**Visit to a fruit packing house: notes for design**

They stack full plastic crates on pallets by hand, two shifts a day, and can't keep the people. They want a palletizing robot arm with its own stand and a crate gripper. Line builders would order the same machine from our catalogue. We plan 300 a year.

What it must do:
- Carry 130 kg at the tool flange, gripper included, and reach 3.2 m from its swing axis. Our gripper should leave the rest of the 130 kg for crates.
- Serve pallets all round it. Crate centres lie 1.4 to 2.4 m from the swing axis. The bottom layer stands on a 150 mm pallet, and the stack's top is at 2.0 m.
- Move 400 crates an hour.
- Keep hold of a crate if power or air fails.

What it must fit:
- Crates 520 x 366 mm outside and 300 mm high, with 15 mm walls and a rim 25 mm deep. Under the rim the long sides have vent slots 20 mm wide, at 64 mm pitch. Fruit lies up to 50 mm below the rim's top. Crates are set down touching their neighbours.
- Tool flange to ISO 9409-1-200-6-M12, as buyers will fit other grippers.
- Feet within a 900 mm square foundation pad.
- 400 V three-phase supply, and air at 6 bar.
- No more than 1,800 kg complete, for the forklifts in such halls.

The hall is damp and dusty, so IP54.

Arm, stand and gripper should cost us no more than 28,000 euros to make, without the control cabinet.

We assemble, weld, machine and paint in house. Our regular suppliers cover sheet and plate work, forging, iron, steel and light-metal founding, moulding, extrusion, gears, heat treatment, springs, electronics and bought drives.

---

**Where the crates are, and what that asks of the arm**

To serve pallets all round, a gantry would have to span over 5 m, so this is an arm on a swing axis. I take a lower arm of 1,350 mm and a forearm of 1,400 mm, with the shoulder 280 mm out and the tool axis 250 mm beyond the wrist. If the angle between the arms may open to 154°, shoulder and wrist are 2,680 mm apart, and the reach is 3,210 mm. Crates at 1.4 m bring the wrist within 870 mm of the shoulder. Closed to 38°, the arms would keep them 897 mm apart and miss those crates by up to 27 mm. So they close to 36.5°, which gives 862 mm.

The top layer decides the stand. A crate that passes over its neighbours there has its rim at 2.3 m, and the wrist is 369 mm higher. With the base on the floor the shoulder is 740 mm up. For such a crate at 2.4 m the wrist would be 2,687 mm from it, which is too far. A stand of 1,100 mm lifts the shoulder to 1,840 mm, near the middle of the wrist's travel. At the four corners of the crate space the lower arm then leans from 12° back to 79° forward, and the forearm hangs 28° to 109° down. I allow 45° back to 90° forward, and 18° up to 117° down.

**Keeping weight off the elbow**

A motor and reducer at the elbow would weigh about 74 kg and add 74 x 9.81 x 1.35 = 980 N m at the shoulder. I put both arm drives at the shoulder instead. One turns the lower arm. The other turns a 450 mm crank, and a rod carries its motion to an equal tail on the forearm. Two levelling rods, parallel to the arms, keep the tool axis upright, which saves a fifth drive. Four axes are enough, because crates only need turning about the vertical.

The tail stands at 174.5° to the forearm, not 180°. This evens out the rod's lever: 232 mm with the arms closed and 235 mm with them open. At the drive's rated 4.4 kN m the rod carries 4,400 / 0.232 = 19.0 kN. It bows backward by about 170 mm, so it also bends. Its I-section, 110 mm deep, sees about 40 MPa, or 100 at the drive's peak of 11 kN m. Common ductile iron bears about 120 in fatigue, even when notched.

**The shoulder's torque**

With the lower arm level, I estimate 360 kg at the elbow and 200 kg of arm at 0.6 m: (360 x 1.35 + 200 x 0.6) x 9.81, or about 6 kN m. A 35 N m servo motor through 161:1 gives 4.5 kN m at 80 %, and the reducer is rated for 4.4. A larger drive would break the common size that I want for cost. A counterweight half a metre behind the shoulder would have to weigh some 650 kg, which takes the robot past 1,800 kg.

So I use springs. Three nest in a steel can hung on the elbow, and their rod is anchored 270 mm above the shoulder. Their rates of about 13.7, 9.9 and 5.1 N/mm give 3.6 kN with the arm upright and 12.1 kN with it level. There the lever is 265 mm, so they take 3.2 kN m and leave about 3. The forearm drive needs about 3 kN m too, so both shoulder drives are alike.

**Swing and tool axes**

The cables must rise through the middle of the swing axis. Its reducer is therefore hollow, and the same 35 N m motor stands beside it on a spur stage: 43 x 106/34 = 134:1, or 3.75 kN m. I leave the hardened gear flanks unground and accept 0.15 mm of backlash on each gear. Behind 43:1 this is under 0.2 mm at full reach, and it saves a grinding operation. The tool axis is built the same way with a 1.5 kW motor, giving 345 N m.

So that the full 360° of swing stay free, the end stop is a lever that tips either way. The loaded arm at full reach has about 3,000 kg m², or 8 kJ at 130°/s. The lever, 50 x 40 mm in S355, bends at about 190 kN to absorb this, and is then renewed.

**The stand**

That crash twists the stand with 190 x 0.285 = 54 kN m. Crossed braces in each side take about 41 kN apiece, or 35 MPa in 100 x 60 x 4 box section. At rest the arm tips the stand with about 12 kN m, which pulls up 21 kN at two legs 560 mm from the others. The weight doesn't hold that down, so each foot takes four M20 anchors. A welded frame of sawn tube needs no pattern, and a 280 mm hole in its top plate lets a hand in to lay the harness and tighten the swing reducer's screws.

**Castings, pivots and cables**

At 300 a year, patterns for sand castings pay, and hollow shapes come with them. Base, turret, lower arm, crank and rod are ductile iron. Forearm, elbow bracket and wrist housing are A356 aluminium, because their weight loads the shoulder. In both arms, the crank and the drive rod, the pivots' seats are finished in one clamping.

The linkage's passive pivots run on preloaded taper roller bearings behind lip seals. At elbow and wrist, two trunnions meet in the middle and an M16 screw ties them, so that the bearings can't spread the fork.

The harness twists over 540 mm along the swing axis, up to about 330° per metre. One branch follows crank, rod and forearm to the wrist. Air and signals pass the tool axis through a rotary union.

**A gripper that leaves no gap**

Jaws outside the crate would need space between neighbours, so mine spread inside. Pads pressing with 500 N would hold only about 500 N by friction at 0.5, against 1,030 N for 105 kg of crate. Six teeth on each jaw therefore enter the vent slots and carry the rim. Their tips stop 2 mm short of the crate's outer face.

Swinging at full speed and reach, the crate pushes the moving jaw with 105 x 3.21 x 2.27² = 1,740 N. A 63 mm cylinder holds 1,870 N at 6 bar. A spring bolt in it holds 2,140 N more, with or without air.

The same push would tip a full crate on its teeth. The fruit's middle lies about 163 mm below the jaws' pads, so 1,740 x 0.163 = 284 N m tips it and 1,030 x 0.183 = 188 holds it. A steel strip welded on each jaw therefore lies over the rim and keeps it down. It has to hold 96 / 0.35 = 270 N, or about 490 N in the hardest braking. The strip stands 6 mm clear of the rim, so the gripper's height may err by 3 mm either way as the jaws spread, and the crate can tilt by 1°.

**Assembly and service**

The stand is welded, faced and anchored. The swing unit is built as one piece and set on it. Crank and lower arm hang between the turret's cheeks, and their reducers and motors follow from outside. Then come forearm, elbow bracket, wrist, levelling rods and balancer, which is closed in a press. Gripper, connector box and harness are last. To free a wrist trunnion, the tie screw and the flange's screws come out, and two threads in the flange jack it loose.

**Check against the brief**

- Reach: met, 3,210 mm against 3,200.
- Payload, 130 kg: met at rest, where the drives hold it everywhere with at most 3.2 of each shoulder drive's 4.4 kN m; in motion at full reach, met only with a limit. The lower arm's reducer is the weak spot. I estimate 6 kN m of tilt at rest, about 10 in a hard swing at full reach and up to 15 in an emergency stop, while such reducers bear about 9 in acceleration. With full payload at full reach the controller therefore caps the swing's acceleration, at a value from the reducer's data sheet. The brakes ignore that cap, but in an emergency stop such reducers are allowed about twice as much, 18 kN m against the 15. If the data sheet says less, the swing motor needs a weaker brake. The gripper weighs about 26 kg and leaves 104 for a crate, just under the 105 that its sums assume.
- Crate space: met, and all round, with ±180° of swing. The tightest place is its inner edge, where the wrist passes the shoulder's height: 870 mm is needed there, and the arms close to 862. At 1.4 m the controller turns the moving jaw outward, as the gripper comes and goes 25 mm toward that side.
- 400 crates an hour: to be tested. I expect 7.5 s a cycle against 9 s allowed.
- Holding a crate: at rest the teeth and bolt hold without power or air, and at full speed the bolt still bears the crate's push. The strips over the rim keep a full crate from tipping off its teeth, to be tested with a full crate. Whether uneven pallets and the loaded arm's sag stay within the 3 mm that the strips allow is to be tested too. Missed in one case: the hardest braking at full reach asks 2,200 N, and without air the bolt is at least 60 N short. The cabinet stops the robot below 5.5 bar. The cylinder needs a stronger bolt, with its maker's margin over 2,200 N. Such bolts grow with the piston's area, so an 80 mm cylinder's should hold about 2,140 x (80 / 63)² = 3,450 N. But that cylinder is about 95 mm wide, and the heads of two flange screws, which go in from below, begin 41 mm from its middle. Cylinder, foot and screws have to be laid out anew.
- Crates touching, and the fruit's height: met. The jaws reach 41 mm below the rim's top, and up to 41 + 6 = 47 mm as they spread, against the fruit's 50.
- Tool flange: met, six M12 on a 200 mm circle, with a 250 mm rim and a 125 mm recess.
- Feet: met, 780 mm square on a pad of 900.
- Supply: met, 400 V and 6 bar.
- Mass: met by estimate, 1,550 kg of the 1,800 allowed.
- IP54 and two-shift life: to be tested. Between arm upright and level, the balancer's core spring goes from about 290 to 800 MPa. Its fatigue life has to be worked out before release, and may ask for shot-peening, or for thinner wire, which is stressed less over the same stroke but gives less force.
- Cost: not costed. Drives, castings and our own hours have to be added up against the 28,000 euros before release. Three equal main motors, two equal shoulder reducers, unground gears and a stand of sawn tube serve it.

The model that follows still lacks the stronger bolt, which must be in it before release.

design.py (build123d, millimetres) builds the pieces and their assembly, and ends with product, the parts list, where each made piece names the folder of its shop programs. Its other words: bodies: what moves as one, the first standing still; joins: how the copies of a body hold; joints: a tree, each at 0 in the pose drawn; flexible: thin and springy; stops: copies that meet at the end of a range; loops: pins that close a linkage; couples: gears, screws, belts and cables; followers: pushed along until they touch; springs: their two ends; order: each copy with the way it comes from, and how far; show: about six seconds of the product at work; stands: false if it is held, hung or bolted down; mounted: what a wall, door or bench holds; pushed: stays until it is moved on; yearly: how many are made in a year; spec: the ratings, loads, sizes and flows of such a product; drives: what moves each axis; tools: tool points with their payload; unit: two parts of one bought reducer or screw; harnesses: wires and cables with their ends, holds and runs, cut to length. Part 1 of 5:

FILE: design.py
"""Four-axis parallel-link palletizing robot, 130 kg, 3.2 m reach, on a braced pedestal, with a crate gripper."""

import math
from functools import cache
from types import SimpleNamespace as Sizes

from build123d import *


# ---------------------------------------------------------------- axes and pose
PEDESTAL_H = 1100
SHOULDER = (280, 740)  # axes 2 and 3: out from axis 1, up from the base face
LOWER_ARM_L = 1350
FOREARM_L = 1400
CRANK_L = 450  # also the forearm's tail
TAIL_ANGLE = 174.5  # tail and crank, from the forearm's line
REAR_HORN = (500, 148)  # length and angle; also the turret's post
FRONT_HORN = (550, 42)  # also the wrist's horn
ANCHOR_UP = 270  # the balancer's anchor above the shoulder
TOOL_OUT = 250  # axis 4 ahead of the wrist pivot
SWING, LEAN, DROOP, TWIST = 7, 26, 2.5, 58
LEAN_RANGE = (-45, 90)  # lower arm, forward from upright
DROOP_RANGE = (-18, 117)  # forearm, down from level
OVERRUN = 1  # from the controller's limit to the buffer
OPENING = (36.5, 154)  # the angle between the arms, for crates at 1400 and a reach of 3210; 1 degree beyond, a switch cuts the drives
ARM_STOPS = (OPENING[0] - 2, OPENING[1] + 2)  # where the buffers on the lower arm's back are met
HALF_OPEN = 96  # from here either shoulder axis can sweep its whole range alone, into the buffers, with the castings clear

# ---------------------------------------------------------------- shop practice
# Inside corners where a casting's bodies meet have the patternmaker's fillets; they are drawn sharp
DRAFT = 1.2
STOCK = 3  # on cast faces that are machined
LEAD_IN = 1
SLIP = 0.04  # off a spigot or shank
PRESS = 0.02  # on a bearing's ground journal, m6
PIN_PRESS = 0.04  # on an overhung pin's shank, s6 in H7: the fit stays shut under the rod's full load
TIGHT, TIGHT_LIGHT = 0.02, 0.09  # off a bearing's seat: M7, and S7 for a loaded cup in aluminium, which grows when warm
REGISTER = 0.04  # off the spigot of a reducer or motor: the mean play of h6 in H7. Seats over 100 are jig-ground instead of bored
SHIM_T = 0.5  # chosen from 0.1 to 1 at assembly, for 0.05 of preload
PITCH = {3: 0.5, 4: 0.7, 5: 0.8, 6: 1, 8: 1.25, 10: 1.5, 12: 1.75, 16: 2, 20: 2.5, 24: 3}
CLEAR = {3: 3.4, 4: 4.5, 5: 5.5, 6: 6.6, 8: 9, 10: 11, 12: 13.5, 16: 17.5, 20: 22}
HEAD = {3: (5.5, 2.5), 4: (7, 3), 5: (8.5, 4), 6: (10, 5), 8: (13, 6), 10: (16, 8), 12: (18, 10), 16: (24, 14), 20: (30, 17)}  # ISO 4762: head, key
# Screws are 12.9 and torqued; those of end discs, input gears, piston and gripper, and the balancer's stud, go in with threadlocker
SINK = {6: 11, 8: 15, 10: 18, 12: 20, 16: 26}  # counterbores
GREASE = Sizes(m=10, pitch=1, depth=10, spot=18)  # M10x1 ports
# The carriers' screws clamp metal on metal; an O-ring round each, sunk in the joint face, keeps the grease out of its hole
SCREW_SEAL = {10: (12, 2), 16: (18, 2)}  # screw: bore, cord
HARD_WASHER = (17, 30, 3)  # ISO 7089, 300 HV, on ductile iron: 260 MPa at 120 kN; nine such screws hold 19 kN m by friction
ZERO_PIN = 8  # a gauge pin passes two reamed holes when an axis stands at its zero

# ---------------------------------------------------------------- pedestal
TOP_PLATE, TOP_PLATE_T, TOP_PLATE_STOCK = 700, 28, 2
TOP_PLATE_RAW = 200  # to both sides of this middle strip the plate is faced flat within 0.1 after welding
HAND_HOLE = 280  # through top plate and base floor: the harness is laid, and the swing carrier's screws are torqued, from below
LEG, LEG_WALL, LEG_AT = 120, 6, 280
FOOT, FOOT_T = 220, 20
FOOT_HOLES = [(0, 0), *[(x, y) for x in (-85, 85) for y in (-85, 85)]]  # the middle one vents the leg
FOOT_JACKS = [(-85, 0), (85, 0)]  # M16, for the screws that level the pedestal before it is grouted
BEAM_W, BEAM_H, BEAM_WALL = 100, 60, 4  # rails and braces
BRACE_ANGLE = 36  # from upright
LEG_L = PEDESTAL_H - TOP_PLATE_T - FOOT_T
BAY = 2 * LEG_AT - LEG
BRACE_L = BAY / math.sin(math.radians(BRACE_ANGLE))
BRACE_GAP = BEAM_W / 2 / math.sin(math.radians(2 * BRACE_ANGLE))  # from the crossing to a half brace
CROSS_H = BAY / math.tan(math.radians(BRACE_ANGLE)) + BEAM_W / math.sin(math.radians(BRACE_ANGLE))

# ---------------------------------------------------------------- bought drives
# Two-stage cycloidal reducers; z runs from the output face toward the motor. Screw rings: count, thread, circle. O-rings of case and carrier: bore, cord.
# A carrier's dowel hole and grease way lie on the radius named ports.
SWING_RV = Sizes(out=300, body=370, flange=440, seat=(70, 100), long=110, bore=130, sun=120, cranks=103, gears=92, tube=90,
                 case=(10, 16, 410), carrier=(9, 16, 240), o_rings=((378, 3), (280, 3)), ports=122, ratio=43, kg=80, rated=3900)
SHOULDER_RV = Sizes(out=260, body=310, flange=365, seat=(62, 90), long=98, bore=62, sun=40, cranks=68, gears=2, tube=0,
                    case=(16, 12, 338), carrier=(9, 16, 205), o_rings=((315, 3), (240, 3)), ports=70, ratio=161, kg=50, rated=4400)
WRIST_RV = Sizes(out=150, body=182, flange=222, seat=(45, 65), long=72, bore=62, sun=56, cranks=49, gears=60, tube=40,
                 case=(6, 10, 203), carrier=(6, 10, 100), o_rings=((186, 2), (138, 2)), ports=60, ratio=32, kg=14, rated=490)
GROOVE_DEPTH = 0.78  # of an O-ring's cord
PILOT = 6  # depth of the recess that centres a carrier
PORT_ANGLE, GREASE_WAY = 18, 6  # dowel and grease way lie to either side of a crankshaft
CARRIER_DOWEL = (8, 24, 16)  # diameter, length, and depth in the link
# The recess alone centres a carrier, so its dowel is a diamond pin, which only clocks it
DIAMOND = Sizes(land=1, flank=30)  # the width of its two lands, and the flats' angle to the line through them
# AC servo motors; z runs from the flange face backward.
MAIN_MOTOR = Sizes(side=180, flange=20, spigot=114.3, circle=200, screw=12, shaft=35, reach=79, collar=10, end_tap=12,
                   key=(10, 8, 50), stator=150, brake=192, long=228, cap=120, socket=40, o_ring=(120, 3), kg=24)
WRIST_MOTOR = Sizes(side=130, flange=12, spigot=110, circle=145, screw=8, shaft=22, reach=55, collar=8, end_tap=8,
                    key=(6, 6, 32), stator=125, brake=165, long=200, cap=90, socket=20, o_ring=(116, 2), kg=9)
MOTOR_SEAL = (12, 6)  # the shaft's oil seal keeps the gears' grease out of the motor: over the shaft's diameter, wide
SOCKET_OUT, FITTING_OUT = 22, 20  # sockets and push-in fittings stand out so far
# Spur stages ahead of the hollow reducers; bearing and seal: bore, outside, width.
SWING_STAGE = Sizes(rv=SWING_RV, motor=MAIN_MOTOR, module=2.5, wheel=106, pinion=34, face=30, hub=62, relief=46, angle=108, output=229, motor_z=550,
                    flange=170, screws=(6, 8, 148), bearing=(110, 140, 16), seal=(90, 110, 12), tube_bore=80)
WRIST_STAGE = Sizes(rv=WRIST_RV, motor=WRIST_MOTOR, module=2, wheel=72, pinion=38, face=20, hub=45, relief=34, angle=0, output=-135, motor_z=16,
                    flange=100, screws=(6, 6, 82), bearing=(55, 80, 13), seal=(40, 62, 7), tube_bore=30)
WHEEL_UP, WHEEL_PILOT, WHEEL_SHOULDER = 14, 4, 5  # the wheel's underside above the reducer, its recess, its bearing's shoulder
WHEEL_FLOAT = 0.5  # the wheel's bearing is pressed on it; the outer ring slides in H7, with this room over it
PINION_BEARING, PINION_SHOULDER = (65, 100, 18), (72, 6)  # a 6013 carries the swing pinion next to its teeth; its outer ring floats
BACKLASH = 0.15  # on each gear; twice the usual, as the hardened flanks are not ground
TUBE_COLLAR = (8, 6)  # over the tube's diameter, high; bonded in its seat with a retaining compound that can be undone
TUBE_CORD = 2  # the O-ring between tube and carrier

# ---------------------------------------------------------------- pivots
TAPER = {35: Sizes(name="30207", od=72, t=18.25, b=17, c=15, rollers=17, grams=(106, 214)),
         50: Sizes(name="30210", od=90, t=21.75, b=20, c=17, rollers=20, grams=(178, 362)),
         60: Sizes(name="33112", od=100, t=30, b=30, c=23, rollers=22, grams=(320, 600))}
# Overhung pivots; z runs out from the face of the link that holds the pin.
SMALL = Sizes(d=35, seal=(45, 62, 8), eye_w=52, eye_d=104, host_w=50, host_d=92, shim=(56, 72))
LARGE = Sizes(d=50, seal=(60, 80, 8), eye_w=60, eye_d=122, host_w=70, host_d=104, shim=(70, 90), neck=52)  # neck: how far out it begins on a trunnion
# The two levelling rods tilt the elbow bracket with up to 185 N m: its bearings stand back to back, their load centres 57 apart.
SPREAD = Sizes(d=50, seal=(60, 80, 8), eye_w=77, eye_d=122, shim=(50, 62), neck=29)
CUP_GAP = 16
EYE_GAP, CUP_SEAT = 4, 14
CAP_T, CAP_RIM = 10, 28
WASHER = {22: (30, 7, 8), 35: (44, 10, 12), 50: (60, 10, 12)}  # shaft: outside, thick, screw
PIN_TAP = (12, 24)
TAIL_BUSH = Sizes(d=68, flange=(76, 5))  # shrunk into the forearm's tail, so that pin, collar and end disc bear on steel
# Trunnions of elbow and wrist; z runs out from the fork's outer face. Two half shims under each flange fill its gap to the fork, and slide out sideways.
FORK_OUT, FORK_IN, HUB_HALF = 130, 76, 70
ELBOW = Sizes(d=60, seal=(80, 100, 10), flange=(160, 20), screws=(6, 10, 132), boss=180, tie=220)
WRIST = Sizes(d=50, seal=(70, 90, 10), flange=(120, 14), screws=(6, 8, 96), boss=136, tie=140)
# A screw through the left trunnion ties each pair into one shaft, so that the bearings cannot spread the fork. The right one's spigot centres
# their noses, and the shim between these sets the preload
TIE = Sizes(m=16, tip=-145, thread=30, nose=47, spigot=10, recess=11, shim=(35, 45))
TIE_NOSE = SHIM_T / 2 - FORK_OUT
TIE_DISC = Sizes(screws=(3, 6, 38), sunk=4, thread=14)  # the end disc of the balancer's pin: its screws stand round the tie screw's way
ELBOW_NECK = 80
JACK_ANGLE = 60  # two threads in each flange take its own screws, which jack the trunnion out of its cone
CIRCLIP = Sizes(t=3, groove=3.15, deep=1.75, wide=8, gap=12, hole=3.5)  # DIN 472, 90 and 100: the cups abut on them, so that each hub is one plain bore

# ---------------------------------------------------------------- base and connector box
BASE_SIDE, BASE_PAD, BASE_SOLE, BASE_TOP = 620, 190, 25, 50
BASE_BELL = [(0, 30), (560, 30), (556, 62), (446, 185), (440, 280), (388, 280), (384, 235), (0, 235)]  # diameter, z
BASE_ROOM = [(0, -1), (522, -1), (520, 56), (412, 176), (380, 200), (0, 200)]
BASE_RIB = [(205, 45), (350, 45), (346, 58), (215, 195), (205, 195)]
BASE_BOLTS = [(sx * x, sy * y) for sx in (1, -1) for sy in (1, -1) for x, y in ((272, 170), (170, 272))]
BASE_EYES = [(sx * 270, sy * 270) for sx in (1, -1) for sy in (1, -1)]
BASE_DOWELS = [(220, 220), (-220, -220)]  # a round dowel places the base on the pedestal, and a diamond pin opposite it only clocks it
BASE_DOWEL = (16, 40, 22)  # diameter, length, and depth in the top plate
DECK_UNDER, DECK_SPOT = 203, 32  # the spot faces on which the swing carrier's screws bear
CABLE_FLARE = [(0, 190), (124, 190), (68, 220), (68, 240), (0, 240)]  # the cored mouth of the cable way
BASE_DRAIN = (220, 215)  # axis 1's grease outlet, under the reducer: radius, z
BASE_FLOOR = Sizes(d=516, t=3, tab=(40, 300), screws=(4, 6, 570), clip_x=-156)  # it carries the harness's lower clamp
CLINCH_NUT = Sizes(d=11, high=4, shank=(8.7, 0.9))  # M6
# The stop of axis 1 is a lever that the turret's dog tips either way, so that the whole 360 degrees stay free. The base backs its first 50 mm, and the dog
# strikes 64 mm further out: in a crash it gives at 190 kN, bends through 37 degrees, takes 9 kJ in 70 mm of the dog's way, and is renewed
STOP_LEVER = Sizes(x=-285, z=216, long=149, wide=50, t=40, tilt=24, backed=(30, 50), room=(122, 69), hole=20.5, play=1.2)
LEVER_PIN = Sizes(d=20, long=90, seat=90.3, thread=(10, 18))  # ISO 8735, m6 in H7, between its hole's floor and the connector box; drawn by its thread
STOP_DOG = Sizes(x=(236, 312), z=(330, 378), wide=(40, 66))
SWING_ZERO = (-247, 0)
NECK_FACE, NECK_W, NECK_TOP, TUNNEL_W = -330, 270, 310, 180
BOX_SIDE, BOX_DEEP, BOX_WALL, BOX_Z = 274, 135, 12, 172
BOX_ROOM, BOX_CORD = 230, (239, 20.5, 3)  # the plate's seal: square, corner radius, cord
GLAND = Sizes(m=50, thread=10, key=57, high=36, hexagon=8.6, seal=42, bore=37, nut=(60, 5), wall=4, recess=88, at=(0, -46))  # M50x1.5
BOX_SCREWS = [(x, y) for x in (-102, 102) for y in (-80, 80)]
EARTH_STUD, STUD_COLLAR = (-60, 78), 5
EARTH_BAR = Sizes(at=(35, 80), long=86, wide=12, high=15, foot=3, ways=5, pitch=11, holes=[(-36, 0), (36, 0)])
PLATE_T = 5
PLATE_SCREWS = [(x, y) for a in (-128, 128) for b in (-75, 75) for x, y in ((a, b), (b, a))]
SOCKETS = [(-70, -45), (0, -45)]  # power, encoders: size 16 B bulkhead housings
SOCKET_CUTOUT, SOCKET_SCREWS, SOCKET_H, INSERT_DEEP = (36, 86), (32, 103), 28, 8
HOOD = (43, 93, 62)
AIR_SOCKET = (70, -60)
BOARD, BOARD_AT, BOARD_HOLES, STANDOFF_H, BOARD_T = (130, 70), (0, 62), (120, 60), 10, 1.6
CELL_HOLDER, CELL_HOLDER_HOLES = (-44, -19), (10.4, 27.4)  # its first pin, and its holes from there
BRACKET = Sizes(t=8, wide=60, path=[(-60, 0), (0, 0), (0, 314)], holes=[(-47, -18), (-47, 18)], clip=(12, 300))  # the harness's upper clamp on axis 1
CLIP_TAP = (6, 12)
PAD, PAD_SPOT = 46, 50  # cast bosses for clips and grease ports, and their spot faces
TRUNK, BRANCH, HOSE_D = 29, 15, 6  # clamps on the whole harness, on its wrist branch and on the gripper's hose

# ---------------------------------------------------------------- turret (x forward, y left, z from the base face)
TABLE = [(0, 326), (490, 326), (490, 374), (330, 412), (0, 412)]
DECK = (325, 372, 412)  # front edge, underside, top
RIGHT_CHEEK, LEFT_CHEEK, CHEEK_T, WEB_T, RING_D = 220, -186, 50, 40, 430  # outer faces, measured to the right
RIGHT_WEB = [(-178, 368), (290, 368), (345, 480), (430, 600), (300, 925), (170, 945), (-125, 1040), (-182, 1015), (-170, 820)]
POST_WINDOW = [(-98, 425), (-45, 425), (48, 700), (62, 838), (-98, 858)]
CHEEK_RIB = [(-40, 385), (-8, 385), (100, 690), (70, 705)]
LEFT_WEB = [(20, 368), (290, 368), (345, 480), (430, 600), (350, 910), (316, 1015), (244, 1015), (205, 910), (95, 630), (20, 470)]
POST_FACE = 256  # also the rear horn's: the lower levelling rod passes outside the elbow bracket's cap
ANCHOR_FOOT = (-42, 42, 8, 54)  # the casting stands on it while its table is milled
CABLE_HOLE = (205, 455, 60)
MOTOR_PAD, MOTOR_PAD_T = 184, 34
MOTOR_NECK = [(0, 334), (126, 334), (162, 380), (158, 530), (0, 530)]
MOTOR_NECK_ROOM = (128, 412)  # diameter, floor
STOP_LUG, STOP_R = 60, 190  # lug's thickness, buffers below the shoulder
STOP_Z = (100, -78)  # lower arm's and crank's buffers
BUFFER = Sizes(long=100, wide=60, high=60, plate=6, screws=[(-25, 0), (25, 0)])  # about 1000 J in 20 mm, or 6 degrees, for which all links stay clear
STOP_NOSE = [(90, -100), (90, -222), (126, -210), (152, -20)]  # as it meets the front buffer
ZERO_R, ZERO_BOSS = 197, 28  # the gauge pins of axes 2 and 3 pass the cheeks with the lower arm upright and the forearm level
DECK_PAD, DECK_CLIP_X = 420, 225
TURRET_BRACKET_AT, BRACKET_PAD = (-26, -56), (-90, 64, -90, 62)
CHEEK_CLIP_AT = (-10, 520)  # on the right cheek's inner face; the trunk arches over to it between the ways of drive rod and lower arm
TURRET_GREASE = [(-45, -105)]  # axis 1's inlet, above the wheel
MOTOR_PLATE_RIM, MOTOR_PLATE_T, MOTOR_PLATE_PAD, MOTOR_PLATE_CORE, RIM_SPOT = 28, 42, 244, 104, 21
PLATE_GREASE = [(0, 143)]  # the inlet of axes 2 and 3; the grease passes the whole reducer, and leaves through the link's drum

# ---------------------------------------------------------------- links (x along the link, y across, z to the right)
# Rows: x, y from, y to, z from, z to, corner radius.
DRUM_D, DRUM_ROOM, DRUM_FLOOR, DRUM_GAP = 310, 266, 42, 6
DRUM_TAP = 22  # blind, so that the grease stays in the reducer
DRUM_DRAIN = (154, 22)  # the grease outlet, beyond the reducer's input gears: radius, depth
ARM_DRAIN, CRANK_DRAIN = 270, 210  # its angle in each drum
COVER_T, COVER_SCREWS = 2, (6, 5, 288)
ARM_PARTING, ARM_COVER, ARM_WALL, FORK_DEEP = 90, 14, 12, 250
ARM_ROWS = [(60, -125, 112, 24, 156, 26), (250, -125, 98, 24, 158, 26), (430, -124, 90, 20, 161, 26), (700, -124, 88, -28, 167, 26),
            (950, -124, 86, -98, 156, 26), (1100, -119, 84, -120, 138, 24), (1230, -105, 82, -124, 126, 22), (1350, -80, 78, -123, 123, 20)]
ARM_WINDOW = (690, 190, 70)  # in the back: place, length, width
# As the arms close the drive rod's lower eye meets one buffer, and as they open the forearm's tail meets the other. Each takes about 1300 J:
# the first, which is lower to clear the round of the eye, in 33 mm, or 4.7 degrees, with about a sixth more force; the second in 37 mm, or 5.3 degrees.
# At least 3.7 degrees are then left before the castings meet
ARM_BUFFER = Sizes(high=(60, 70), pad=96, places=[(398, 69), (948, 0)], nose=90)  # places: x, z
CRANK_PARTING, CRANK_COVER, CRANK_WEB = -49, -24, (-70, -16)
CRANK_OUTLINE = [(40, -125), (465, -49), (465, 49), (40, 125)]
CRANK_RELIEF = [(0, -30), (332, -30), (372, -14), (0, -14)]  # round the cover's seat
# A safety switch in the crank sees a vane on the lower arm's cover for as long as the angle between the arms is allowed;
# past the vane's ends the nearest iron lies three times its range away
SWITCH = Sizes(m=18, long=76, r=178, angle=-22, gap=3, sunk=12, nut=(24, 4))
VANE_R = 192
CRANK_NECK, CRANK_CLIP = 84, (220, 20, -14)
ROD_HALF = 27
ROD_OUTLINE = [(-18, 42), (258, 223), (1066, 223), (1368, 42), (1322, -38), (1032, 113), (294, 113), (30, -36)]
ROD_POCKET = [(68, 70), (266, 200), (1059, 200), (1280, 68), (1254, 24), (1038, 136), (288, 136), (94, 27)]
ROD_CLIPS, ROD_PAD = (480, 740, 1000), 230
FOREARM_WALL = 14
FOREARM_ROWS = [(-450, 2, 86, -30, 30, 14), (-350, 16, 146, -33, 33, 16), (-250, 32, 194, -48, 48, 20), (-130, -8, 240, -63, 63, 24),
                (0, -62, 268, -65, 65, 24), (130, -42, 282, -65, 65, 24), (280, 6, 281, -65, 65, 24), (450, 36, 265, -65, 65, 24),
                (650, 28, 233, -64, 64, 24), (950, -8, 168, -61, 61, 24), (1200, -42, 108, -58, 58, 22), (1400, -58, 60, -56, 56, 20)]
FOREARM_WINDOW = (710, 134, 350, 64, -10)  # through both sides: x, y, length, width, slant
FOREARM_PORT = (290, 160, 200, 70, 0)  # cable way in the left side
FOREARM_CLIPS = [(-215, 135, 22), (1110, 56, -10)]  # x, y, slant
HORN_IN = 190  # the elbow bracket's horns begin so far to the right
BRACKET_HUB = 170
BRACKET_OUTLINE = [(-442, 232), (-52, -58), (52, -58), (434, 340), (392, 400), (185, 272), (-290, 276), (-418, 302)]
BRACKET_POCKETS = [[(-368, 250), (-24, 252), (-24, 102), (-98, 32), (-372, 222)], [(0, 252), (168, 250), (52, 92), (0, 102)],
                   [(78, 78), (205, 256), (350, 346), (372, 312), (104, 34)]]
EYE_NECK, EYE_REACH, EYE_SPIGOT, EYE_TAP = 50, 95, 12, (20, 32)
LEVEL_TUBE = (50, 4)
TUBE_SPIGOT = LEVEL_TUBE[0] - 2 * LEVEL_TUBE[1] - 0.4
WRIST_SIDE = (84, 126)
WRIST_HORN = [(-30, 42), (384, 396), (440, 372), (436, -34), (372, -64), (0, -60)]
WRIST_WINDOW = [(156, 112), (394, 112), (394, 318), (372, 322), (156, 138)]
WRIST_POCKET = [(150, -32), (390, -32), (416, -10), (416, 92), (150, 92)]  # it thins the horn beside the drum
WRIST_LUG = [(0, -58), (250, -62), (250, 4), (130, 30), (0, 58)]
WRIST_LUG_OUT = 113
WRIST_DRUM, WRIST_TOP = 236, 6
WRIST_BLOCK = Sizes(half=70, under=-68)  # under the motor
WRIST_CLIP = (150, 146, -8)
WRIST_GREASE = [(210, -50)]  # axis 4's inlet, above the wheel
TOOL_ZERO = (117, 0)
UNION = Sizes(d=56, flange=(50, 100), screws=82, high=80, rotor=32)

# ---------------------------------------------------------------- balancer (along its axis from the elbow)
CAN_D, CAN_WALL, CAN_FROM, CAN_TO = 170, 5, 165, 815  # honed cylinder tube, H8
CAN_SPIGOT = CAN_D - 2 * CAN_WALL - 0.5
CAN_FLANGE, CAN_FLANGE_T, CAN_SCREWS = 206, 15, (8, 8, 188)
END_PLATE_T, END_BOSS, BUSH, WIPER = 16, (70, 37), (35, 41, 35), (35, 45, 7)
PISTON_D, PISTON_T, PISTON_ROD_L, PISTON_ROD_TAP = 159, 20, 775, (20, 34)
PISTON_VENTS = (6, 8, 47)
GUIDE_RING = (156.8, 159.8, -15, -5)  # bore, outside, from, to
CAN_GREASE = CAN_FROM + 20  # just beyond the piston's travel
# A guide at each end: its tube keeps the core spring from buckling, and its two steps (diameter, top) centre the others
SPRING_GUIDE = Sizes(bore=60, d=72, long=115, steps=((123, 6), (95, 12)), boss=10)
# The greased springs nest with alternate hands, each guiding the next. They give 3.6 kN with the lower arm upright and 12.1 kN with it level.
SPRINGS = {"outer": Sizes(od=154, wire=15, coils=14, free=725, hand="right", seat=0),
           "inner": Sizes(od=120, wire=12, coils=17, free=700, hand="left", seat=SPRING_GUIDE.steps[0][1]),
           "core": Sizes(od=92, wire=9, coils=23, free=750, hand="right", seat=SPRING_GUIDE.steps[1][1])}

# ---------------------------------------------------------------- tool flange and gripper (z from the gripper plate's underside)
FLANGE_D, FLANGE_T, FLANGE_RECESS, TOOL_SCREWS = 250, 36, 125, (6, 12, 200)  # ISO 9409-1-200-6-M12: rim h8, recess H7
TOOL_DOWEL = (TOOL_SCREWS[2] / 2, 0)
FLANGE_SINK = 11  # for the heads of the carrier's screws
FLANGE_DRAIN = (121, 20)  # axis 4's grease outlet, sunk in the rim: radius, z
SPACER_D, SPACER_H, SPACER_BORE, SPACER_SPIGOT = 224, 70, 112, 140
GRIP_PLATE = (380, 560, 15)
# The jaws spread inside the crate, so that it can be set against its neighbours. Their pads press on its rim with 500 N, and their teeth
# enter the vent slots under the rim, which they carry and lock endwise
CRATE = Sizes(wide=366, wall=15, rim=25)  # 520 long; the rim's depth
JAW_PAD = Sizes(long=400, high=20, t=8, squeeze=2, up=9)
JAW_X, JAW_DEEP = CRATE.wide / 2 - CRATE.wall - JAW_PAD.t + JAW_PAD.squeeze, 160  # the jaws' outer faces, spread
LEDGE = Sizes(z=-150, t=6, long=400, tooth=(25, 16), play=0.4)  # a toothed strip, put through its jaw and welded on the inside
RIM_STRIP = Sizes(wide=18, play=6)  # welded on the jaw's outside, so far above the rim, which it keeps down on the teeth
SIDESTEP = 25  # the gripper comes and goes so far toward its hook, which leaves 12 between the teeth and each wall
JAW_SLOTS = (6, 64, 22)  # count, pitch, width; a tooth stands under each
COMB = Sizes(t=6, wide=410, path=[(JAW_X, -JAW_DEEP), (JAW_X, 0), (110, 0)], screws=[(138, y) for y in (-180, -60, 60, 180)], slots=(-105, -25), back=10)
HOOK = Sizes(t=6, wide=470, path=[(-83, -28), (-JAW_X, -28), (-JAW_X, -JAW_DEEP)], tab=70, slots=(-116, -60), back=24)
CYLINDER_FOOT = Sizes(legs=(90, 140), t=10, wide=80, x=-84, screws=[(-135, -24), (-135, 24)])  # a length of rolled angle
# At full speed and reach a crate of 105 kg pushes the hook with 1730 N, and with 2200 N as the swing brakes. Air holds 1870 N, and the
# cylinder's spring bolt, which drops into the extended piston and is lifted only by air on the rod's side, 2140 N more.
CYLINDER = Sizes(bore=63, side=75.5, long=125, holes=56.5, screw=8, rod=16, rod_screw=10, stroke=50, z=-95, ports=(13, 103), lock=(30, 14))  # ISO 21287 face
RAIL = Sizes(long=160, x=-90, y=200, holes=(-60, 0, 60), carriage=-105, high=28, pattern=26)  # size 15
TOOL_CLIP = (102, -98)
VALVE_AT, VALVE_HOLES = (36, -150), [(-8, -8), (8, 8)]


def polar(length, angle):
    return Vector(length * math.cos(math.radians(angle)), length * math.sin(math.radians(angle)))


def ring(count, _thread, circle, start=None):
    """The places of a ring of screws; they straddle x unless a start is given."""
    start = 180 / count if start is None else start
    return [tuple(polar(circle / 2, start + 360 * k / count))[:2] for k in range(count)]


def grid(along, across):
    return [(x, y) for x in (-along / 2, along / 2) for y in (-across / 2, across / 2)]


def at(spots, z):
    return [(x, y, z) for x, y in spots]


def carrier_ring(rv):
    """A carrier's screws stand in three groups, over its posts."""
    count, _, circle = rv.carrier
    return [tuple(polar(circle / 2, post + step))[:2] for post in (60, 180, 300) for step in ((-19, 0, 19) if count == 9 else (-13, 13))]


def dowel_angle(rv):
    """Beside a crankshaft; on a post where the spur gears lie in the output face."""
    return PORT_ANGLE if rv.tube else 60


def carrier_dowel(rv):
    return [tuple(polar(rv.ports, dowel_angle(rv)))[:2]]


def grease_way(rv):
    return [tuple(polar(rv.ports, -PORT_ANGLE))[:2]]


def drum_drain(angle):
    """A drum's grease way, where it opens under an input gear, and its mouth in the rim."""
    return [tuple(polar(SHOULDER_RV.ports, angle))[:2]], radial(DRUM_DRAIN[0], -DRUM_DRAIN[1], angle)


def jack_ring(trunnion):
    return ring(2, *trunnion.screws[1:], JACK_ANGLE)


def radial(radius, z, angle):
    """A face that looks out from the z axis."""
    return Rot(0, 0, angle) * Pos(radius, 0, z) * Rot(0, 90, 0)


def cap_ring(pivot):
    return ring(4, 6, TAPER[pivot.d].od + 16)


def motor_ring(motor):
    return ring(4, motor.screw, motor.circle)


def motor_place(stage):
    """A spur stage's motor flange, from the reducer's axis."""
    return polar(stage.module * (stage.wheel + stage.pinion) / 2, stage.angle) + Vector(0, 0, stage.motor_z)


def bearing_z(stage):
    """From a hollow reducer's output face to its wheel's bearing."""
    return stage.rv.long + WHEEL_UP + stage.face + WHEEL_SHOULDER


def clip_size(d):
    """A P-clip's screw beside, and the bundle's axis above, its foot."""
    return d / 2 + 9, d / 2 + 3


def cone_back(trunnion):
    """From the forearm's middle to the back of a bearing's inner ring."""
    return HUB_HALF - trunnion.seal[2] - 2


FLIP = Rot(180, 0, 0)
SIDEWAYS = Plane.XZ.location  # x forward, y up, z to the right
TAIL = polar(CRANK_L, TAIL_ANGLE)
POST = Vector(*SHOULDER) + polar(*REAR_HORN)
ANCHOR = Vector(SHOULDER[0], SHOULDER[1] + ANCHOR_UP)
ARM_FACE = RIGHT_CHEEK - CHEEK_T - DRUM_GAP
CRANK_FACE = LEFT_CHEEK + CHEEK_T + DRUM_GAP
ELBOW_HOST, BRACKET_HOST = FORK_OUT + LARGE.neck, FORK_OUT + SPREAD.neck
HORN_OUT = HORN_IN + SMALL.host_w
BOX_FRAME = Plane((NECK_FACE, 0, BOX_Z), x_dir=(0, -1, 0), z_dir=(-1, 0, 0)).location
CHEEKS = [SIDEWAYS * Pos(*SHOULDER, RIGHT_CHEEK), SIDEWAYS * Pos(*SHOULDER, LEFT_CHEEK) * Rot(0, 180, 0)]
TURRET_PINS = [SIDEWAYS * Pos(POST.X, POST.Y, POST_FACE), SIDEWAYS * Pos(ANCHOR.X, ANCHOR.Y, LEFT_CHEEK) * FLIP]
BUFFER_SEATS = [SIDEWAYS * Pos(SHOULDER[0] + way * STOP_LUG / 2, SHOULDER[1] - STOP_R, z) * Rot(0, way * 90, 0) for z in STOP_Z for way in (1, -1)]
ARM_BUFFER_SEATS = [Pos(x, ARM_BUFFER.pad, z) * Rot(-90, 0, 0) for x, z in ARM_BUFFER.places]
TURRET_BRACKET = Pos(*TURRET_BRACKET_AT, DECK_PAD)
CHEEK_ZEROS = [tuple(polar(ZERO_R, angle))[:2] for angle in (90, 180 - TAIL_ANGLE)]
PINION_BEARING_Z = SWING_STAGE.output + SWING_RV.long + WHEEL_UP + SWING_STAGE.face + 2 + PINION_SHOULDER[1]
LEVER_PIVOT = BOX_FRAME * Pos(0, STOP_LEVER.z - BOX_Z, NECK_FACE - STOP_LEVER.x)
LEVER_PIN_MOUTH = BOX_FRAME * Pos(0, STOP_LEVER.z - BOX_Z)
BASE_OUTLET = radial(*BASE_DRAIN, SWING_STAGE.angle - PORT_ANGLE)
FLANGE_OUTLET = radial(*FLANGE_DRAIN, -PORT_ANGLE)
CAN_INLET = radial(CAN_D / 2, CAN_GREASE, 180)
SWITCH_SEAT = Pos(polar(SWITCH.r, SWITCH.angle)) * Pos(0, 0, CRANK_WEB[0] + SWITCH.sunk) * FLIP
SWITCH_FACE = CRANK_WEB[0] + SWITCH.sunk - (ARM_COVER - COVER_T - SWITCH.gap)  # from its seat
CYLINDER_SEAT = Pos(CYLINDER_FOOT.x + CYLINDER.long, 0, CYLINDER.z) * Rot(0, -90, 0)  # its rear face
CYLINDER_ROD_END = CYLINDER.long + CYLINDER_FOOT.x + JAW_X - HOOK.t
FOOT_SEAT = Pos(CYLINDER_FOOT.x, 0) * Rot(0, 180, 0)
GLAND_SEAT = Pos(*GLAND.at, BOX_WALL - GLAND.wall) * FLIP
EARTH_BAR_SCREWS = [(EARTH_BAR.at[0] + x, EARTH_BAR.at[1] + y) for x, y in EARTH_BAR.holes]
CABLE_MOUTHS = [SIDEWAYS * Pos(*CABLE_HOLE[:2], RIGHT_CHEEK - CHEEK_T + WEB_T), SIDEWAYS * Pos(*CABLE_HOLE[:2], LEFT_CHEEK + CHEEK_T - WEB_T) * FLIP]
# P-clips: the bundle runs along y, the screw lies toward +x.
FLOOR_CLIP = Pos(BASE_FLOOR.clip_x, 0, BASE_SOLE) * Rot(0, 0, -90)
BRACKET_CLIP = Plane((0, *BRACKET.clip), x_dir=(0, -1, 0), z_dir=(1, 0, 0)).location
CHEEK_CLIP = SIDEWAYS * Pos(*CHEEK_CLIP_AT, RIGHT_CHEEK - CHEEK_T) * FLIP
DECK_CLIP = Pos(DECK_CLIP_X, 0, DECK_PAD) * Rot(0, 0, -90)
CRANK_CLIP_SEAT = Pos(*CRANK_CLIP) * Rot(0, 0, -80)
ROD_CLIP_SEATS = [Plane((x, ROD_PAD, -8), x_dir=(0, 0, 1), z_dir=(0, 1, 0)).location for x in ROD_CLIPS]
FOREARM_CLIP_SEATS = [Pos(x, y, -HUB_HALF) * Rot(0, 0, slant + 90) * FLIP for x, y, slant in FOREARM_CLIPS]
WRIST_CLIP_SEAT = Plane(WRIST_CLIP, x_dir=(0, 0, -1), z_dir=(0, 1, 0)).location
TOOL_CLIP_SEAT = Pos(*TOOL_CLIP) * Rot(0, 180, 0)
FLOOR_NUT = (BASE_FLOOR.clip_x, clip_size(TRUNK)[0])
CLIP_SCREW, CLIP_PAD = Pos(clip_size(BRANCH)[0], 0), Pos(8, 0)
ELBOW_AT = Vector(*SHOULDER) + polar(LOWER_ARM_L, 90 - LEAN)
WRIST_AT = ELBOW_AT + polar(FOREARM_L, -DROOP)
BALANCER_L = (ANCHOR - ELBOW_AT).length
PISTON_AT = BALANCER_L - EYE_REACH - PISTON_ROD_L
SPRING_L = CAN_TO - 2 - PISTON_AT


# ================================================================ features that many pieces share
def turned(profile, edge=0):
    """A profile of (diameter, z) revolved about z, its corners rounded by edge."""
    with BuildPart() as part:
        with BuildSketch(Plane.XZ) as sketch:
            with BuildLine():
                Polyline(*[(d / 2, z) for d, z in profile], close=True)
            make_face()
            if edge:
                fillet([v for v in sketch.vertices() if v.X > 0.1], edge)
        revolve(axis=Axis.Z)
    return part.part


def broken(profile, size=0.5):
    """A turned profile with its outside square corners chamfered."""
    points = [Vector(d / 2, z) for d, z in profile]
    sense = sum(a.cross(b).Z for a, b in zip(points, points[1:] + points[:1]))
    out = []
    for before, here, after in zip(points[-1:] + points[:-1], points, points[1:] + points[:1]):
        come, go = (here - before).normalized(), (after - here).normalized()
        corner = here.X > 0 and abs(come.dot(go)) < 1e-6 and come.cross(go).Z * sense > 0
        out += [here - come * size, here + go * size] if corner else [here]
    return [(round(2 * p.X, 3), round(p.Y, 3)) for p in out]


def sleeve(bore, outside, z0, z1):
    return [(bore, z0), (outside, z0), (outside, z1), (bore, z1)]


def rod(d, z0, z1):
    return Solid.make_cylinder(d / 2, z1 - z0, Plane.XY.offset(z0))


def block(x0, x1, y0, y1, z0, z1, edge=0):
    solid = Solid.make_box(x1 - x0, y1 - y0, z1 - z0, Plane((x0, y0, z0)))
    return solid.fillet(edge, solid.edges()) if edge else solid


def outline(points, radius):
    """A polygon with rounded corners: one radius, or one for each corner."""
    radii = radius if isinstance(radius, tuple) else (radius,) * len(points)
    with BuildSketch() as sketch:
        with BuildLine():
            Polyline(*points, close=True)
        make_face()
        for point, r in zip(points, radii):
            fillet(sketch.vertices().sort_by_distance((*point, 0))[0], r)
    return sketch.face()


def oblong(x0, x1, y0, y1, radius):
    return outline([(x0, y0), (x1, y0), (x1, y1), (x0, y1)], radius)


def slot(x, y, length, width, slant=0):
    with BuildSketch() as sketch:
        with Locations((x, y)):
            SlotOverall(length, width, rotation=slant)
    return sketch.face()


def slab(face, z0, z1, parting, edge=0, slope=DRAFT):
    """A cast prism: the face lies in the parting, the walls lean in from there, and the far edges are rounded."""
    face = face if face.normal_at().Z > 0 else -face
    halves = []
    for end in (z0, z1):
        if end != parting:
            half = Solid.extrude(face, (0, 0, abs(end - parting)))
            half = half.draft(half.faces().sort_by(Axis.Z)[1:-1], Plane.XY, slope)
            if edge:
                half = half.fillet(edge, half.faces().sort_by(Axis.Z)[-1].edges())
            halves.append(Pos(0, 0, parting) * (half if end > parting else half.mirror(Plane.XY)))
    return halves[0].fuse(halves[1]) if len(halves) > 1 else halves[0]


def boss(d, z0, z1, parting, edge=3):
    """A round cast boss with its draft."""
    lean = 2 * math.tan(math.radians(DRAFT))
    solid = turned([(0, z0), *[(d - lean * abs(z - parting), z) for z in sorted({z0, parting, z1})], (0, z1)]).solid()
    rims = [e for e in solid.edges().filter_by(GeomType.CIRCLE) if abs(e.arc_center.Z - parting) > 0.1]
    return solid.fillet(edge, rims) if edge else solid


def section(x, y0, y1, z0, z1, radius, parting):
    """A link's outline across x: four rounded corners, and walls that lean in from the parting."""
    up, down = [abs(z - parting) * math.tan(math.radians(1.5 * DRAFT)) for z in (z1, z0)]
    corners = [Vector(x, y, z) for y, z in ((y1, parting), (y1 - up, z1), (y0 + up, z1), (y0, parting), (y0 + down, z0), (y1 - down, z0), (y1, parting))]
    edges, last = [], corners[0]
    for k in range(1, 7):
        if k % 3 == 0:
            edges.append(Edge.make_line(last, corners[k]))
            last = corners[k]
            continue
        back, on = (corners[k - 1] - corners[k]).normalized(), (corners[k + 1] - corners[k]).normalized()
        half = math.acos(back.dot(on)) / 2
        start, end = [corners[k] + way * (radius / math.tan(half)) for way in (back, on)]
        crown = corners[k] + (back + on).normalized() * (radius / math.sin(half) - radius)
        edges += [Edge.make_line(last, start), Edge.make_three_point_arc(start, crown, end)]
        last = end
    return Wire(edges)


def row_at(rows, x):
    """The row at x, on curves that pass through the given rows and never overshoot them."""
    rates = [[(v - u) / (b[0] - a[0]) for u, v in zip(a, b)] for a, b in zip(rows, rows[1:])]
    slopes = [rates[0], *([2 * p * q / (p + q) if p * q > 0 else 0 for p, q in zip(a, b)] for a, b in zip(rates, rates[1:])), rates[-1]]
    k = max(i for i, row in enumerate(rows[:-1]) if row[0] <= x)
    h = rows[k + 1][0] - rows[k][0]
    t = (x - rows[k][0]) / h
    return [(1 + 2 * t) * (1 - t) ** 2 * a + t * (1 - t) ** 2 * h * p + t * t * (3 - 2 * t) * b + t * t * (t - 1) * h * q
            for a, b, p, q in zip(rows[k], rows[k + 1], slopes[k], slopes[k + 1])]


def lofted(rows, parting, wall=0, span=None, count=15):
    """A link's skin through its rows; with a wall, the room inside it over that span."""
    x0, x1 = span or (rows[0][0], rows[-1][0])
    steps = [row_at(rows, x0 + (x1 - x0) * k / (count - 1)) for k in range(count)]
    return Solid.make_loft([section(x, y0 + wall, y1 - wall, z0 + wall, z1 - wall, r - 0.7 * wall, parting) for x, y0, y1, z0, z1, r in steps])


def cut(*solids):
    add(list(solids), mode=Mode.SUBTRACT)


def tap_drill(m, depth, pitch=None):
    """The drill for a blind thread: diameter, and depth at full diameter."""
    pitch = pitch or PITCH[m]
    return m - pitch, depth + 3 * pitch


@cache
def thread_hole(m, depth, drilled, pitch):
    core, deep = tap_drill(m, depth, pitch)
    deep = drilled or deep
    return turned([(0, 0), (m, 0), (m, -depth), (core, -depth), (core, -deep), (0, -deep - 0.3 * core)])


# These cut at the current locations: z = 0 is the machined face, and the metal lies below it.
def tapped(m, depth, spots=((0, 0),), drilled=None, pitch=None):
    cut(*[Pos(*spot) * thread_hole(m, depth, drilled, pitch) for spot in spots])


def drilled(d, depth, spots=((0, 0),)):
    cut(*[Pos(*spot) * rod(d, -depth, 0) for spot in spots])


def faced(d, spots=((0, 0),), high=STOCK + 1):
    cut(*[Pos(*spot) * rod(d, 0, high) for spot in spots])


def bored(d, depth, lead=LEAD_IN):
    cut(turned([(0, 0), (d + 2 * lead, 0), (d, -lead), (d, -depth), (0, -depth)]))


def grease_outlet(reach):
    """A plugged drilling that runs in as far as a carrier's grease way."""
    faced(GREASE.spot, high=6)
    tapped(GREASE.m, GREASE.depth, drilled=reach + GREASE_WAY / 2, pitch=GREASE.pitch)


def screw_seal_seat(rv):
    """The counterbore for the O-ring round a carrier's screw: diameter, depth."""
    bore, cord = SCREW_SEAL[rv.carrier[1]]
    return bore + 2 * cord, GROOVE_DEPTH * cord


def cup_span(pivot):
    """Where a pivot's first cup begins and its second ends."""
    bearing = TAPER[pivot.d]
    if pivot is SPREAD:
        first = CUP_SEAT + 2 * bearing.t - bearing.b - bearing.c
        return first, first + 2 * bearing.c + CUP_GAP
    return CUP_SEAT, CUP_SEAT + 2 * bearing.t


def cup_depth(pivot):
    return EYE_GAP + pivot.eye_w - cup_span(pivot)[0]


def eye_seat(pivot, boss_d=None, tight=TIGHT):
    """Seats for two taper roller bearings and a lip seal, and the threads of their cap."""
    faced((boss_d or pivot.eye_d) + 2)
    bored(TAPER[pivot.d].od - tight, cup_depth(pivot))
    with Locations((0, 0, -cup_depth(pivot))):
        bored(pivot.seal[1], pivot.eye_w - cup_depth(pivot) + 1, 0.5)
    tapped(6, 14, cap_ring(pivot))


def pin_seat(pivot):
    """The bore for a pin's shank, faced at both ends."""
    for side in (Pos(), Pos(0, 0, -pivot.host_w) * FLIP):
        with Locations(side):
            faced(pivot.host_d + 2)
    bored(pivot.d, pivot.host_w)


def disc_pocket(face):
    """It is cast into that inner face of post or rear horn, and bored out for the pin's end disc."""
    return boss(WASHER[SMALL.d][0] + 2, face - 2, POST_FACE - SMALL.host_w - STOCK, face - 2, 0)


def trunnion_seat(trunnion):
    faced(trunnion.boss + 2)
    bored(trunnion.seal[0], FORK_OUT - FORK_IN + 1)
    tapped(trunnion.screws[1], 24, ring(*trunnion.screws))


def drum_seat(high, drain):
    """A drum's pilot, threads and grease outlet for the reducer's carrier; at its other end, the seat of the cover."""
    way_in, mouth = drum_drain(drain)
    faced(DRUM_D + 2)
    bored(SHOULDER_RV.out, PILOT)
    tapped(SHOULDER_RV.carrier[1], DRUM_TAP, at(carrier_ring(SHOULDER_RV), -PILOT))
    drilled(CARRIER_DOWEL[0], CARRIER_DOWEL[2], at(carrier_dowel(SHOULDER_RV), -PILOT))
    drilled(GREASE_WAY, DRUM_DRAIN[1], way_in)
    with Locations(mouth):
        tapped(GREASE.m, GREASE.depth, drilled=DRUM_DRAIN[0] - SHOULDER_RV.ports + GREASE_WAY / 2, pitch=GREASE.pitch)
    with Locations(Pos(0, 0, -high) * FLIP):
        faced(DRUM_D + 2)
        tapped(COVER_SCREWS[1], 10, ring(*COVER_SCREWS))


def clip_seats(*seats):
    with Locations(*seats):
        faced(PAD_SPOT, [tuple(CLIP_PAD.position)])
        tapped(*CLIP_TAP, [tuple(CLIP_SCREW.position)])


def stop_noses(front, rear, z, parting):
    """The noses that meet the buffers when the link stands at these two angles."""
    mirrored, half = [(-x, y) for x, y in STOP_NOSE], BUFFER.long / 2
    return [Rot(0, 0, -angle) * slab(outline(points, 8), z - half, z + half, parting, 4) for angle, points in ((front, STOP_NOSE), (rear, mirrored))]


def arm_nose(opening, half):
    """A flat beside a pin of the drive rod, which meets a buffer on the lower arm squarely at this angle between the arms; x runs along the lower arm."""
    reach = polar(CRANK_L, opening + TAIL_ANGLE - 180).Y - ARM_BUFFER.pad - ARM_BUFFER.high[ARM_STOPS.index(opening)]
    return slab(oblong(-ARM_BUFFER.nose / 2, ARM_BUFFER.nose / 2, -reach, 0, 8), -half, half, 0, 3)


def pinion_well(stage):
    return stage.module * (stage.pinion + 2) + (5 if stage is SWING_STAGE else 10)


def gear_room(stage):
    """The cored grease chamber round a spur stage, open below and at the motor."""
    rv, floor = stage.rv, stage.output + stage.rv.long + WHEEL_UP - 6
    under, roof = stage.output + rv.seat[1] - STOCK - 1, stage.output + bearing_z(stage) + 1
    mouth, crown = rv.body - 2 * STOCK, stage.module * (stage.wheel + 2) + 14
    room = turned([(0, under - 5), (mouth, under - 5), (mouth, roof - 22), (crown, roof), (0, roof)], 4)
    neck = rod(stage.seal[1] - 4 * STOCK, roof - 1, roof + 45)
    well = turned(sleeve(0, pinion_well(stage), floor, stage.motor_z + 12), 3)
    return room + neck + Pos(motor_place(stage).X, motor_place(stage).Y) * well

def stage_seats(stage):
    """Seats for a hollow reducer, its wheel's bearing and seal, and its motor."""
    rv, (bore, outside, wide), motor = stage.rv, stage.bearing, stage.motor
    with Locations(Pos(0, 0, stage.output + rv.seat[1]) * Rot(0, 0, stage.angle) * FLIP):
        bored(rv.body, rv.long - rv.seat[1] + 1)
        tapped(rv.case[1], rv.case[1] + 12, ring(*rv.case))
    with Locations(Pos(0, 0, stage.output + bearing_z(stage) + 1) * FLIP):
        bored(outside, wide - 1 + WHEEL_FLOAT)
        drilled(outside - 8, wide + 1)
        drilled(stage.seal[1], 45)
    with Locations(motor_place(stage)):
        bored(motor.spigot, 8)
        tapped(motor.screw, 20, motor_ring(motor))


def teeth(module, count):
    """The outline of an involute spur gear, 20 degrees, with a tooth on x."""
    pitch, pressure = module * count / 2, math.radians(20)
    base, root, tip = pitch * math.cos(pressure), pitch - 1.25 * module, pitch + module

    def half(r):
        roll = math.acos(min(base / r, 1))
        return math.degrees((math.pi * module / 2 - BACKLASH) / (2 * pitch) + math.tan(pressure) - pressure - math.tan(roll) + roll)

    radii, step, edges = (root, pitch - module / 8, tip), 360 / count, []
    for k in range(count):
        rise, fall = [[polar(r, k * step + way * half(r)) for r in radii] for way in (-1, 1)]
        edges += [Edge.make_three_point_arc(*rise), Edge.make_line(rise[-1], fall[-1]), Edge.make_three_point_arc(*fall[::-1]),
                  Edge.make_line(fall[0], polar(root, (k + 1) * step - half(root)))]
    return Face(Wire(edges))


def folded(sheet):
    """Bent sheet, centred on y: its path (x, z) runs over the outside corners and turns left; the inside radius is 1.5 thicknesses."""
    path = [Vector(*p) for p in sheet.path]
    normals = [Vector(0, 0, 1).cross((b - a).normalized()) * sheet.t for a, b in zip(path, path[1:])]
    inner = [p + a + b for p, a, b in zip(path, [Vector()] + normals, normals + [Vector()])]
    with BuildPart() as part:
        with BuildSketch(Plane.XZ) as sketch:
            with BuildLine():
                Polyline(*path, *inner[::-1], close=True)
            make_face()
            for corners, radius in ((path, 2.5 * sheet.t), (inner, 1.5 * sheet.t)):
                for corner in corners[1:-1]:
                    fillet(sketch.vertices().sort_by_distance(corner)[0], radius)
        extrude(amount=sheet.wide / 2, both=True)
    return part.part


def box_tube(wide, high, wall, x0, x1, mitres=(0, 0)):
    """A sawn length of hollow section along x."""
    with BuildPart() as part:
        with BuildSketch(Plane.YZ.offset(x0 - wide)):
            RectangleRounded(wide, high, 2 * wall)
            RectangleRounded(wide - 2 * wall, high - 2 * wall, wall, mode=Mode.SUBTRACT)
        extrude(amount=x1 - x0 + 2 * wide)
        split(bisect_by=Plane((x0, 0, 0), z_dir=polar(1, -mitres[0])), keep=Keep.TOP)
        split(bisect_by=Plane((x1, 0, 0), z_dir=polar(1, -mitres[1])), keep=Keep.BOTTOM)
    return part.part


# ================================================================ pedestal
@cache
def make_top_plate():
    with BuildPart() as part:
        with BuildSketch(Plane.XY.offset(-TOP_PLATE_T)):
            RectangleRounded(TOP_PLATE, TOP_PLATE, 15)
            Circle(HAND_HOLE / 2, mode=Mode.SUBTRACT)
        extrude(amount=TOP_PLATE_T + TOP_PLATE_STOCK)
        with PolarLocations(0, 2):
            cut(block(TOP_PLATE_RAW / 2, TOP_PLATE, -TOP_PLATE, TOP_PLATE, 0, TOP_PLATE_STOCK))
        drilled(20, TOP_PLATE_T, BASE_BOLTS)
        drilled(16, TOP_PLATE_T, BASE_DOWELS)
    return part.part


@cache
def make_foot_plate():
    with BuildPart() as part:
        with BuildSketch():
            RectangleRounded(FOOT, FOOT, 12)
            with Locations(*FOOT_HOLES):
                Circle(CLEAR[20] / 2, mode=Mode.SUBTRACT)
        extrude(amount=FOOT_T)
        drilled(16, FOOT_T, at(FOOT_JACKS, FOOT_T))
    return part.part


@cache
def make_leg():
    return box_tube(LEG, LEG, LEG_WALL, 0, LEG_L)


@cache
def make_rail():
    return box_tube(BEAM_W, BEAM_H, BEAM_WALL, -BAY / 2, BAY / 2)


@cache
def make_long_brace():
    return box_tube(BEAM_W, BEAM_H, BEAM_WALL, -BRACE_L / 2, BRACE_L / 2, (90 - BRACE_ANGLE, 90 - BRACE_ANGLE))


@cache
def make_half_brace():
    return box_tube(BEAM_W, BEAM_H, BEAM_WALL, BRACE_GAP, BRACE_L / 2, (90 - 2 * BRACE_ANGLE, 90 - BRACE_ANGLE))


# ================================================================ base and connector box
def lever_pocket():
    """A cored slot: a short vee that the stop lever lies against, and above it the room into which the lever bends."""
    lever, deep = STOP_LEVER, STOP_LEVER.t + 2 * STOP_LEVER.play
    low, high = [polar(along, 90 - lever.tilt) + polar(lever.wide / 2, -lever.tilt) for along in lever.backed]
    half = [(low.X, -lever.wide), (low.X, low.Y), (high.X, high.Y), lever.room, (lever.room[0], NECK_TOP + 8 - lever.z)]
    return LEVER_PIVOT * Pos(0, 0, -deep / 2) * Solid.extrude(outline(half + [(-x, y) for x, y in half[::-1]], 5), (0, 0, deep))


@cache
def base_skin():
    half = BASE_SIDE / 2
    with BuildPart() as part:
        add(slab(oblong(-half, half, -half, half, 40), BASE_SOLE, BASE_TOP + 2, BASE_SOLE, 5))
        with PolarLocations(0, 4):  # corner pads
            add(slab(oblong(half - BASE_PAD, half - 2, half - BASE_PAD, half - 2, 38), -STOCK, BASE_SOLE, BASE_SOLE, 2))
        with PolarLocations(0, 4, 45):  # ribs down to the corners
            add(slab(oblong(200, 360, -14, 14, 5), 40, 200, 40) & (SIDEWAYS * Pos(0, 0, -20) * Solid.extrude(outline(BASE_RIB, 3), (0, 0, 40))))
        neck = slab(oblong(NECK_FACE - 30, -226, -NECK_W / 2 - 4, NECK_W / 2 + 4, 14), BASE_SOLE, NECK_TOP, BASE_SOLE, 6)
        add(neck.split(Plane.YZ.offset(NECK_FACE - STOCK)))
        add(slab(oblong(-260, -150, -NECK_W / 2, NECK_W / 2, 14), BASE_SOLE, 274, BASE_SOLE, 6) - rod(410, 0, 300))
        add(turned(BASE_BELL, 6))
    return part.part


@cache
def base_room():
    with BuildPart() as part:
        add(turned([(d, z - 10 * (z < 0)) for d, z in BASE_ROOM], 5))
        add(block(NECK_FACE - 30, -120, -TUNNEL_W / 2, TUNNEL_W / 2, 58, 196, 14))
        add(lever_pocket())
        add(turned(CABLE_FLARE, 4))
    return part.part


@cache
def make_base():
    rv, deck = SWING_RV, SWING_STAGE.output
    with BuildPart() as part:
        add(base_skin())
        cut(base_room())
        cut(block(-400, 400, -400, 400, -10, 0), block(-400, NECK_FACE, -200, 200, 0, 400))
        with Locations((0, 0, BASE_TOP)):
            faced(40, BASE_BOLTS)
            drilled(CLEAR[20], BASE_TOP, BASE_BOLTS)
            faced(54, BASE_EYES)
            drilled(24, BASE_TOP, BASE_EYES)
        with Locations((0, 0, deck + PILOT)):
            bored(rv.out, PILOT)
        with Locations((0, 0, deck)):
            bored(rv.tube + TUBE_COLLAR[0], TUBE_COLLAR[1], 0.5)
            drilled(SWING_STAGE.tube_bore, 30)
        with Locations(Rot(0, 0, SWING_STAGE.angle)):
            drilled(CLEAR[16], 30, at(carrier_ring(rv), deck))
            drilled(*screw_seal_seat(rv), at(carrier_ring(rv), deck))
            drilled(DECK_SPOT, 4, at(carrier_ring(rv), DECK_UNDER))
            drilled(CARRIER_DOWEL[0], CARRIER_DOWEL[2], at(carrier_dowel(rv), deck))
            drilled(GREASE_WAY, deck - BASE_DRAIN[1], at(grease_way(rv), deck))
        with Locations(BASE_OUTLET):
            grease_outlet(BASE_DRAIN[0] - rv.ports)
        drilled(ZERO_PIN, 16, [(*SWING_ZERO, NECK_TOP)])
        with Locations(Pos(0, 0, BASE_SOLE) * FLIP):
            tapped(*CLIP_TAP, ring(*BASE_FLOOR.screws, 0))
        with Locations(LEVER_PIN_MOUTH):
            drilled(LEVER_PIN.d, LEVER_PIN.seat)
        with Locations(FLIP):
            drilled(16, 22, [(x, -y) for x, y in BASE_DOWELS])
        with Locations(BOX_FRAME):
            tapped(8, 16, BOX_SCREWS)
    return part.part


@cache
def make_base_floor():
    wide, out = BASE_FLOOR.tab
    with BuildPart() as part:
        with BuildSketch():
            Circle(BASE_FLOOR.d / 2)
            for turn in (0, 90):
                RectangleRounded(2 * out, wide, 8, rotation=turn)
            with Locations(*ring(*BASE_FLOOR.screws, 0)):
                Circle(CLEAR[6] / 2, mode=Mode.SUBTRACT)
            Circle(HAND_HOLE / 2, mode=Mode.SUBTRACT)
            with Locations(FLOOR_NUT):
                Circle(CLINCH_NUT.shank[0] / 2, mode=Mode.SUBTRACT)
        extrude(amount=BASE_FLOOR.t)
    return part.part


@cache
def make_stop_lever():
    lever = STOP_LEVER
    with BuildPart() as part:
        with BuildSketch() as sketch:
            Rectangle(lever.long, lever.wide, align=(Align.MIN, Align.CENTER))
            fillet(sketch.vertices().group_by(Axis.X)[-1], 4)
            Circle(lever.wide / 2)
            Circle(lever.hole / 2, mode=Mode.SUBTRACT)
        extrude(amount=lever.t)
    return part.part
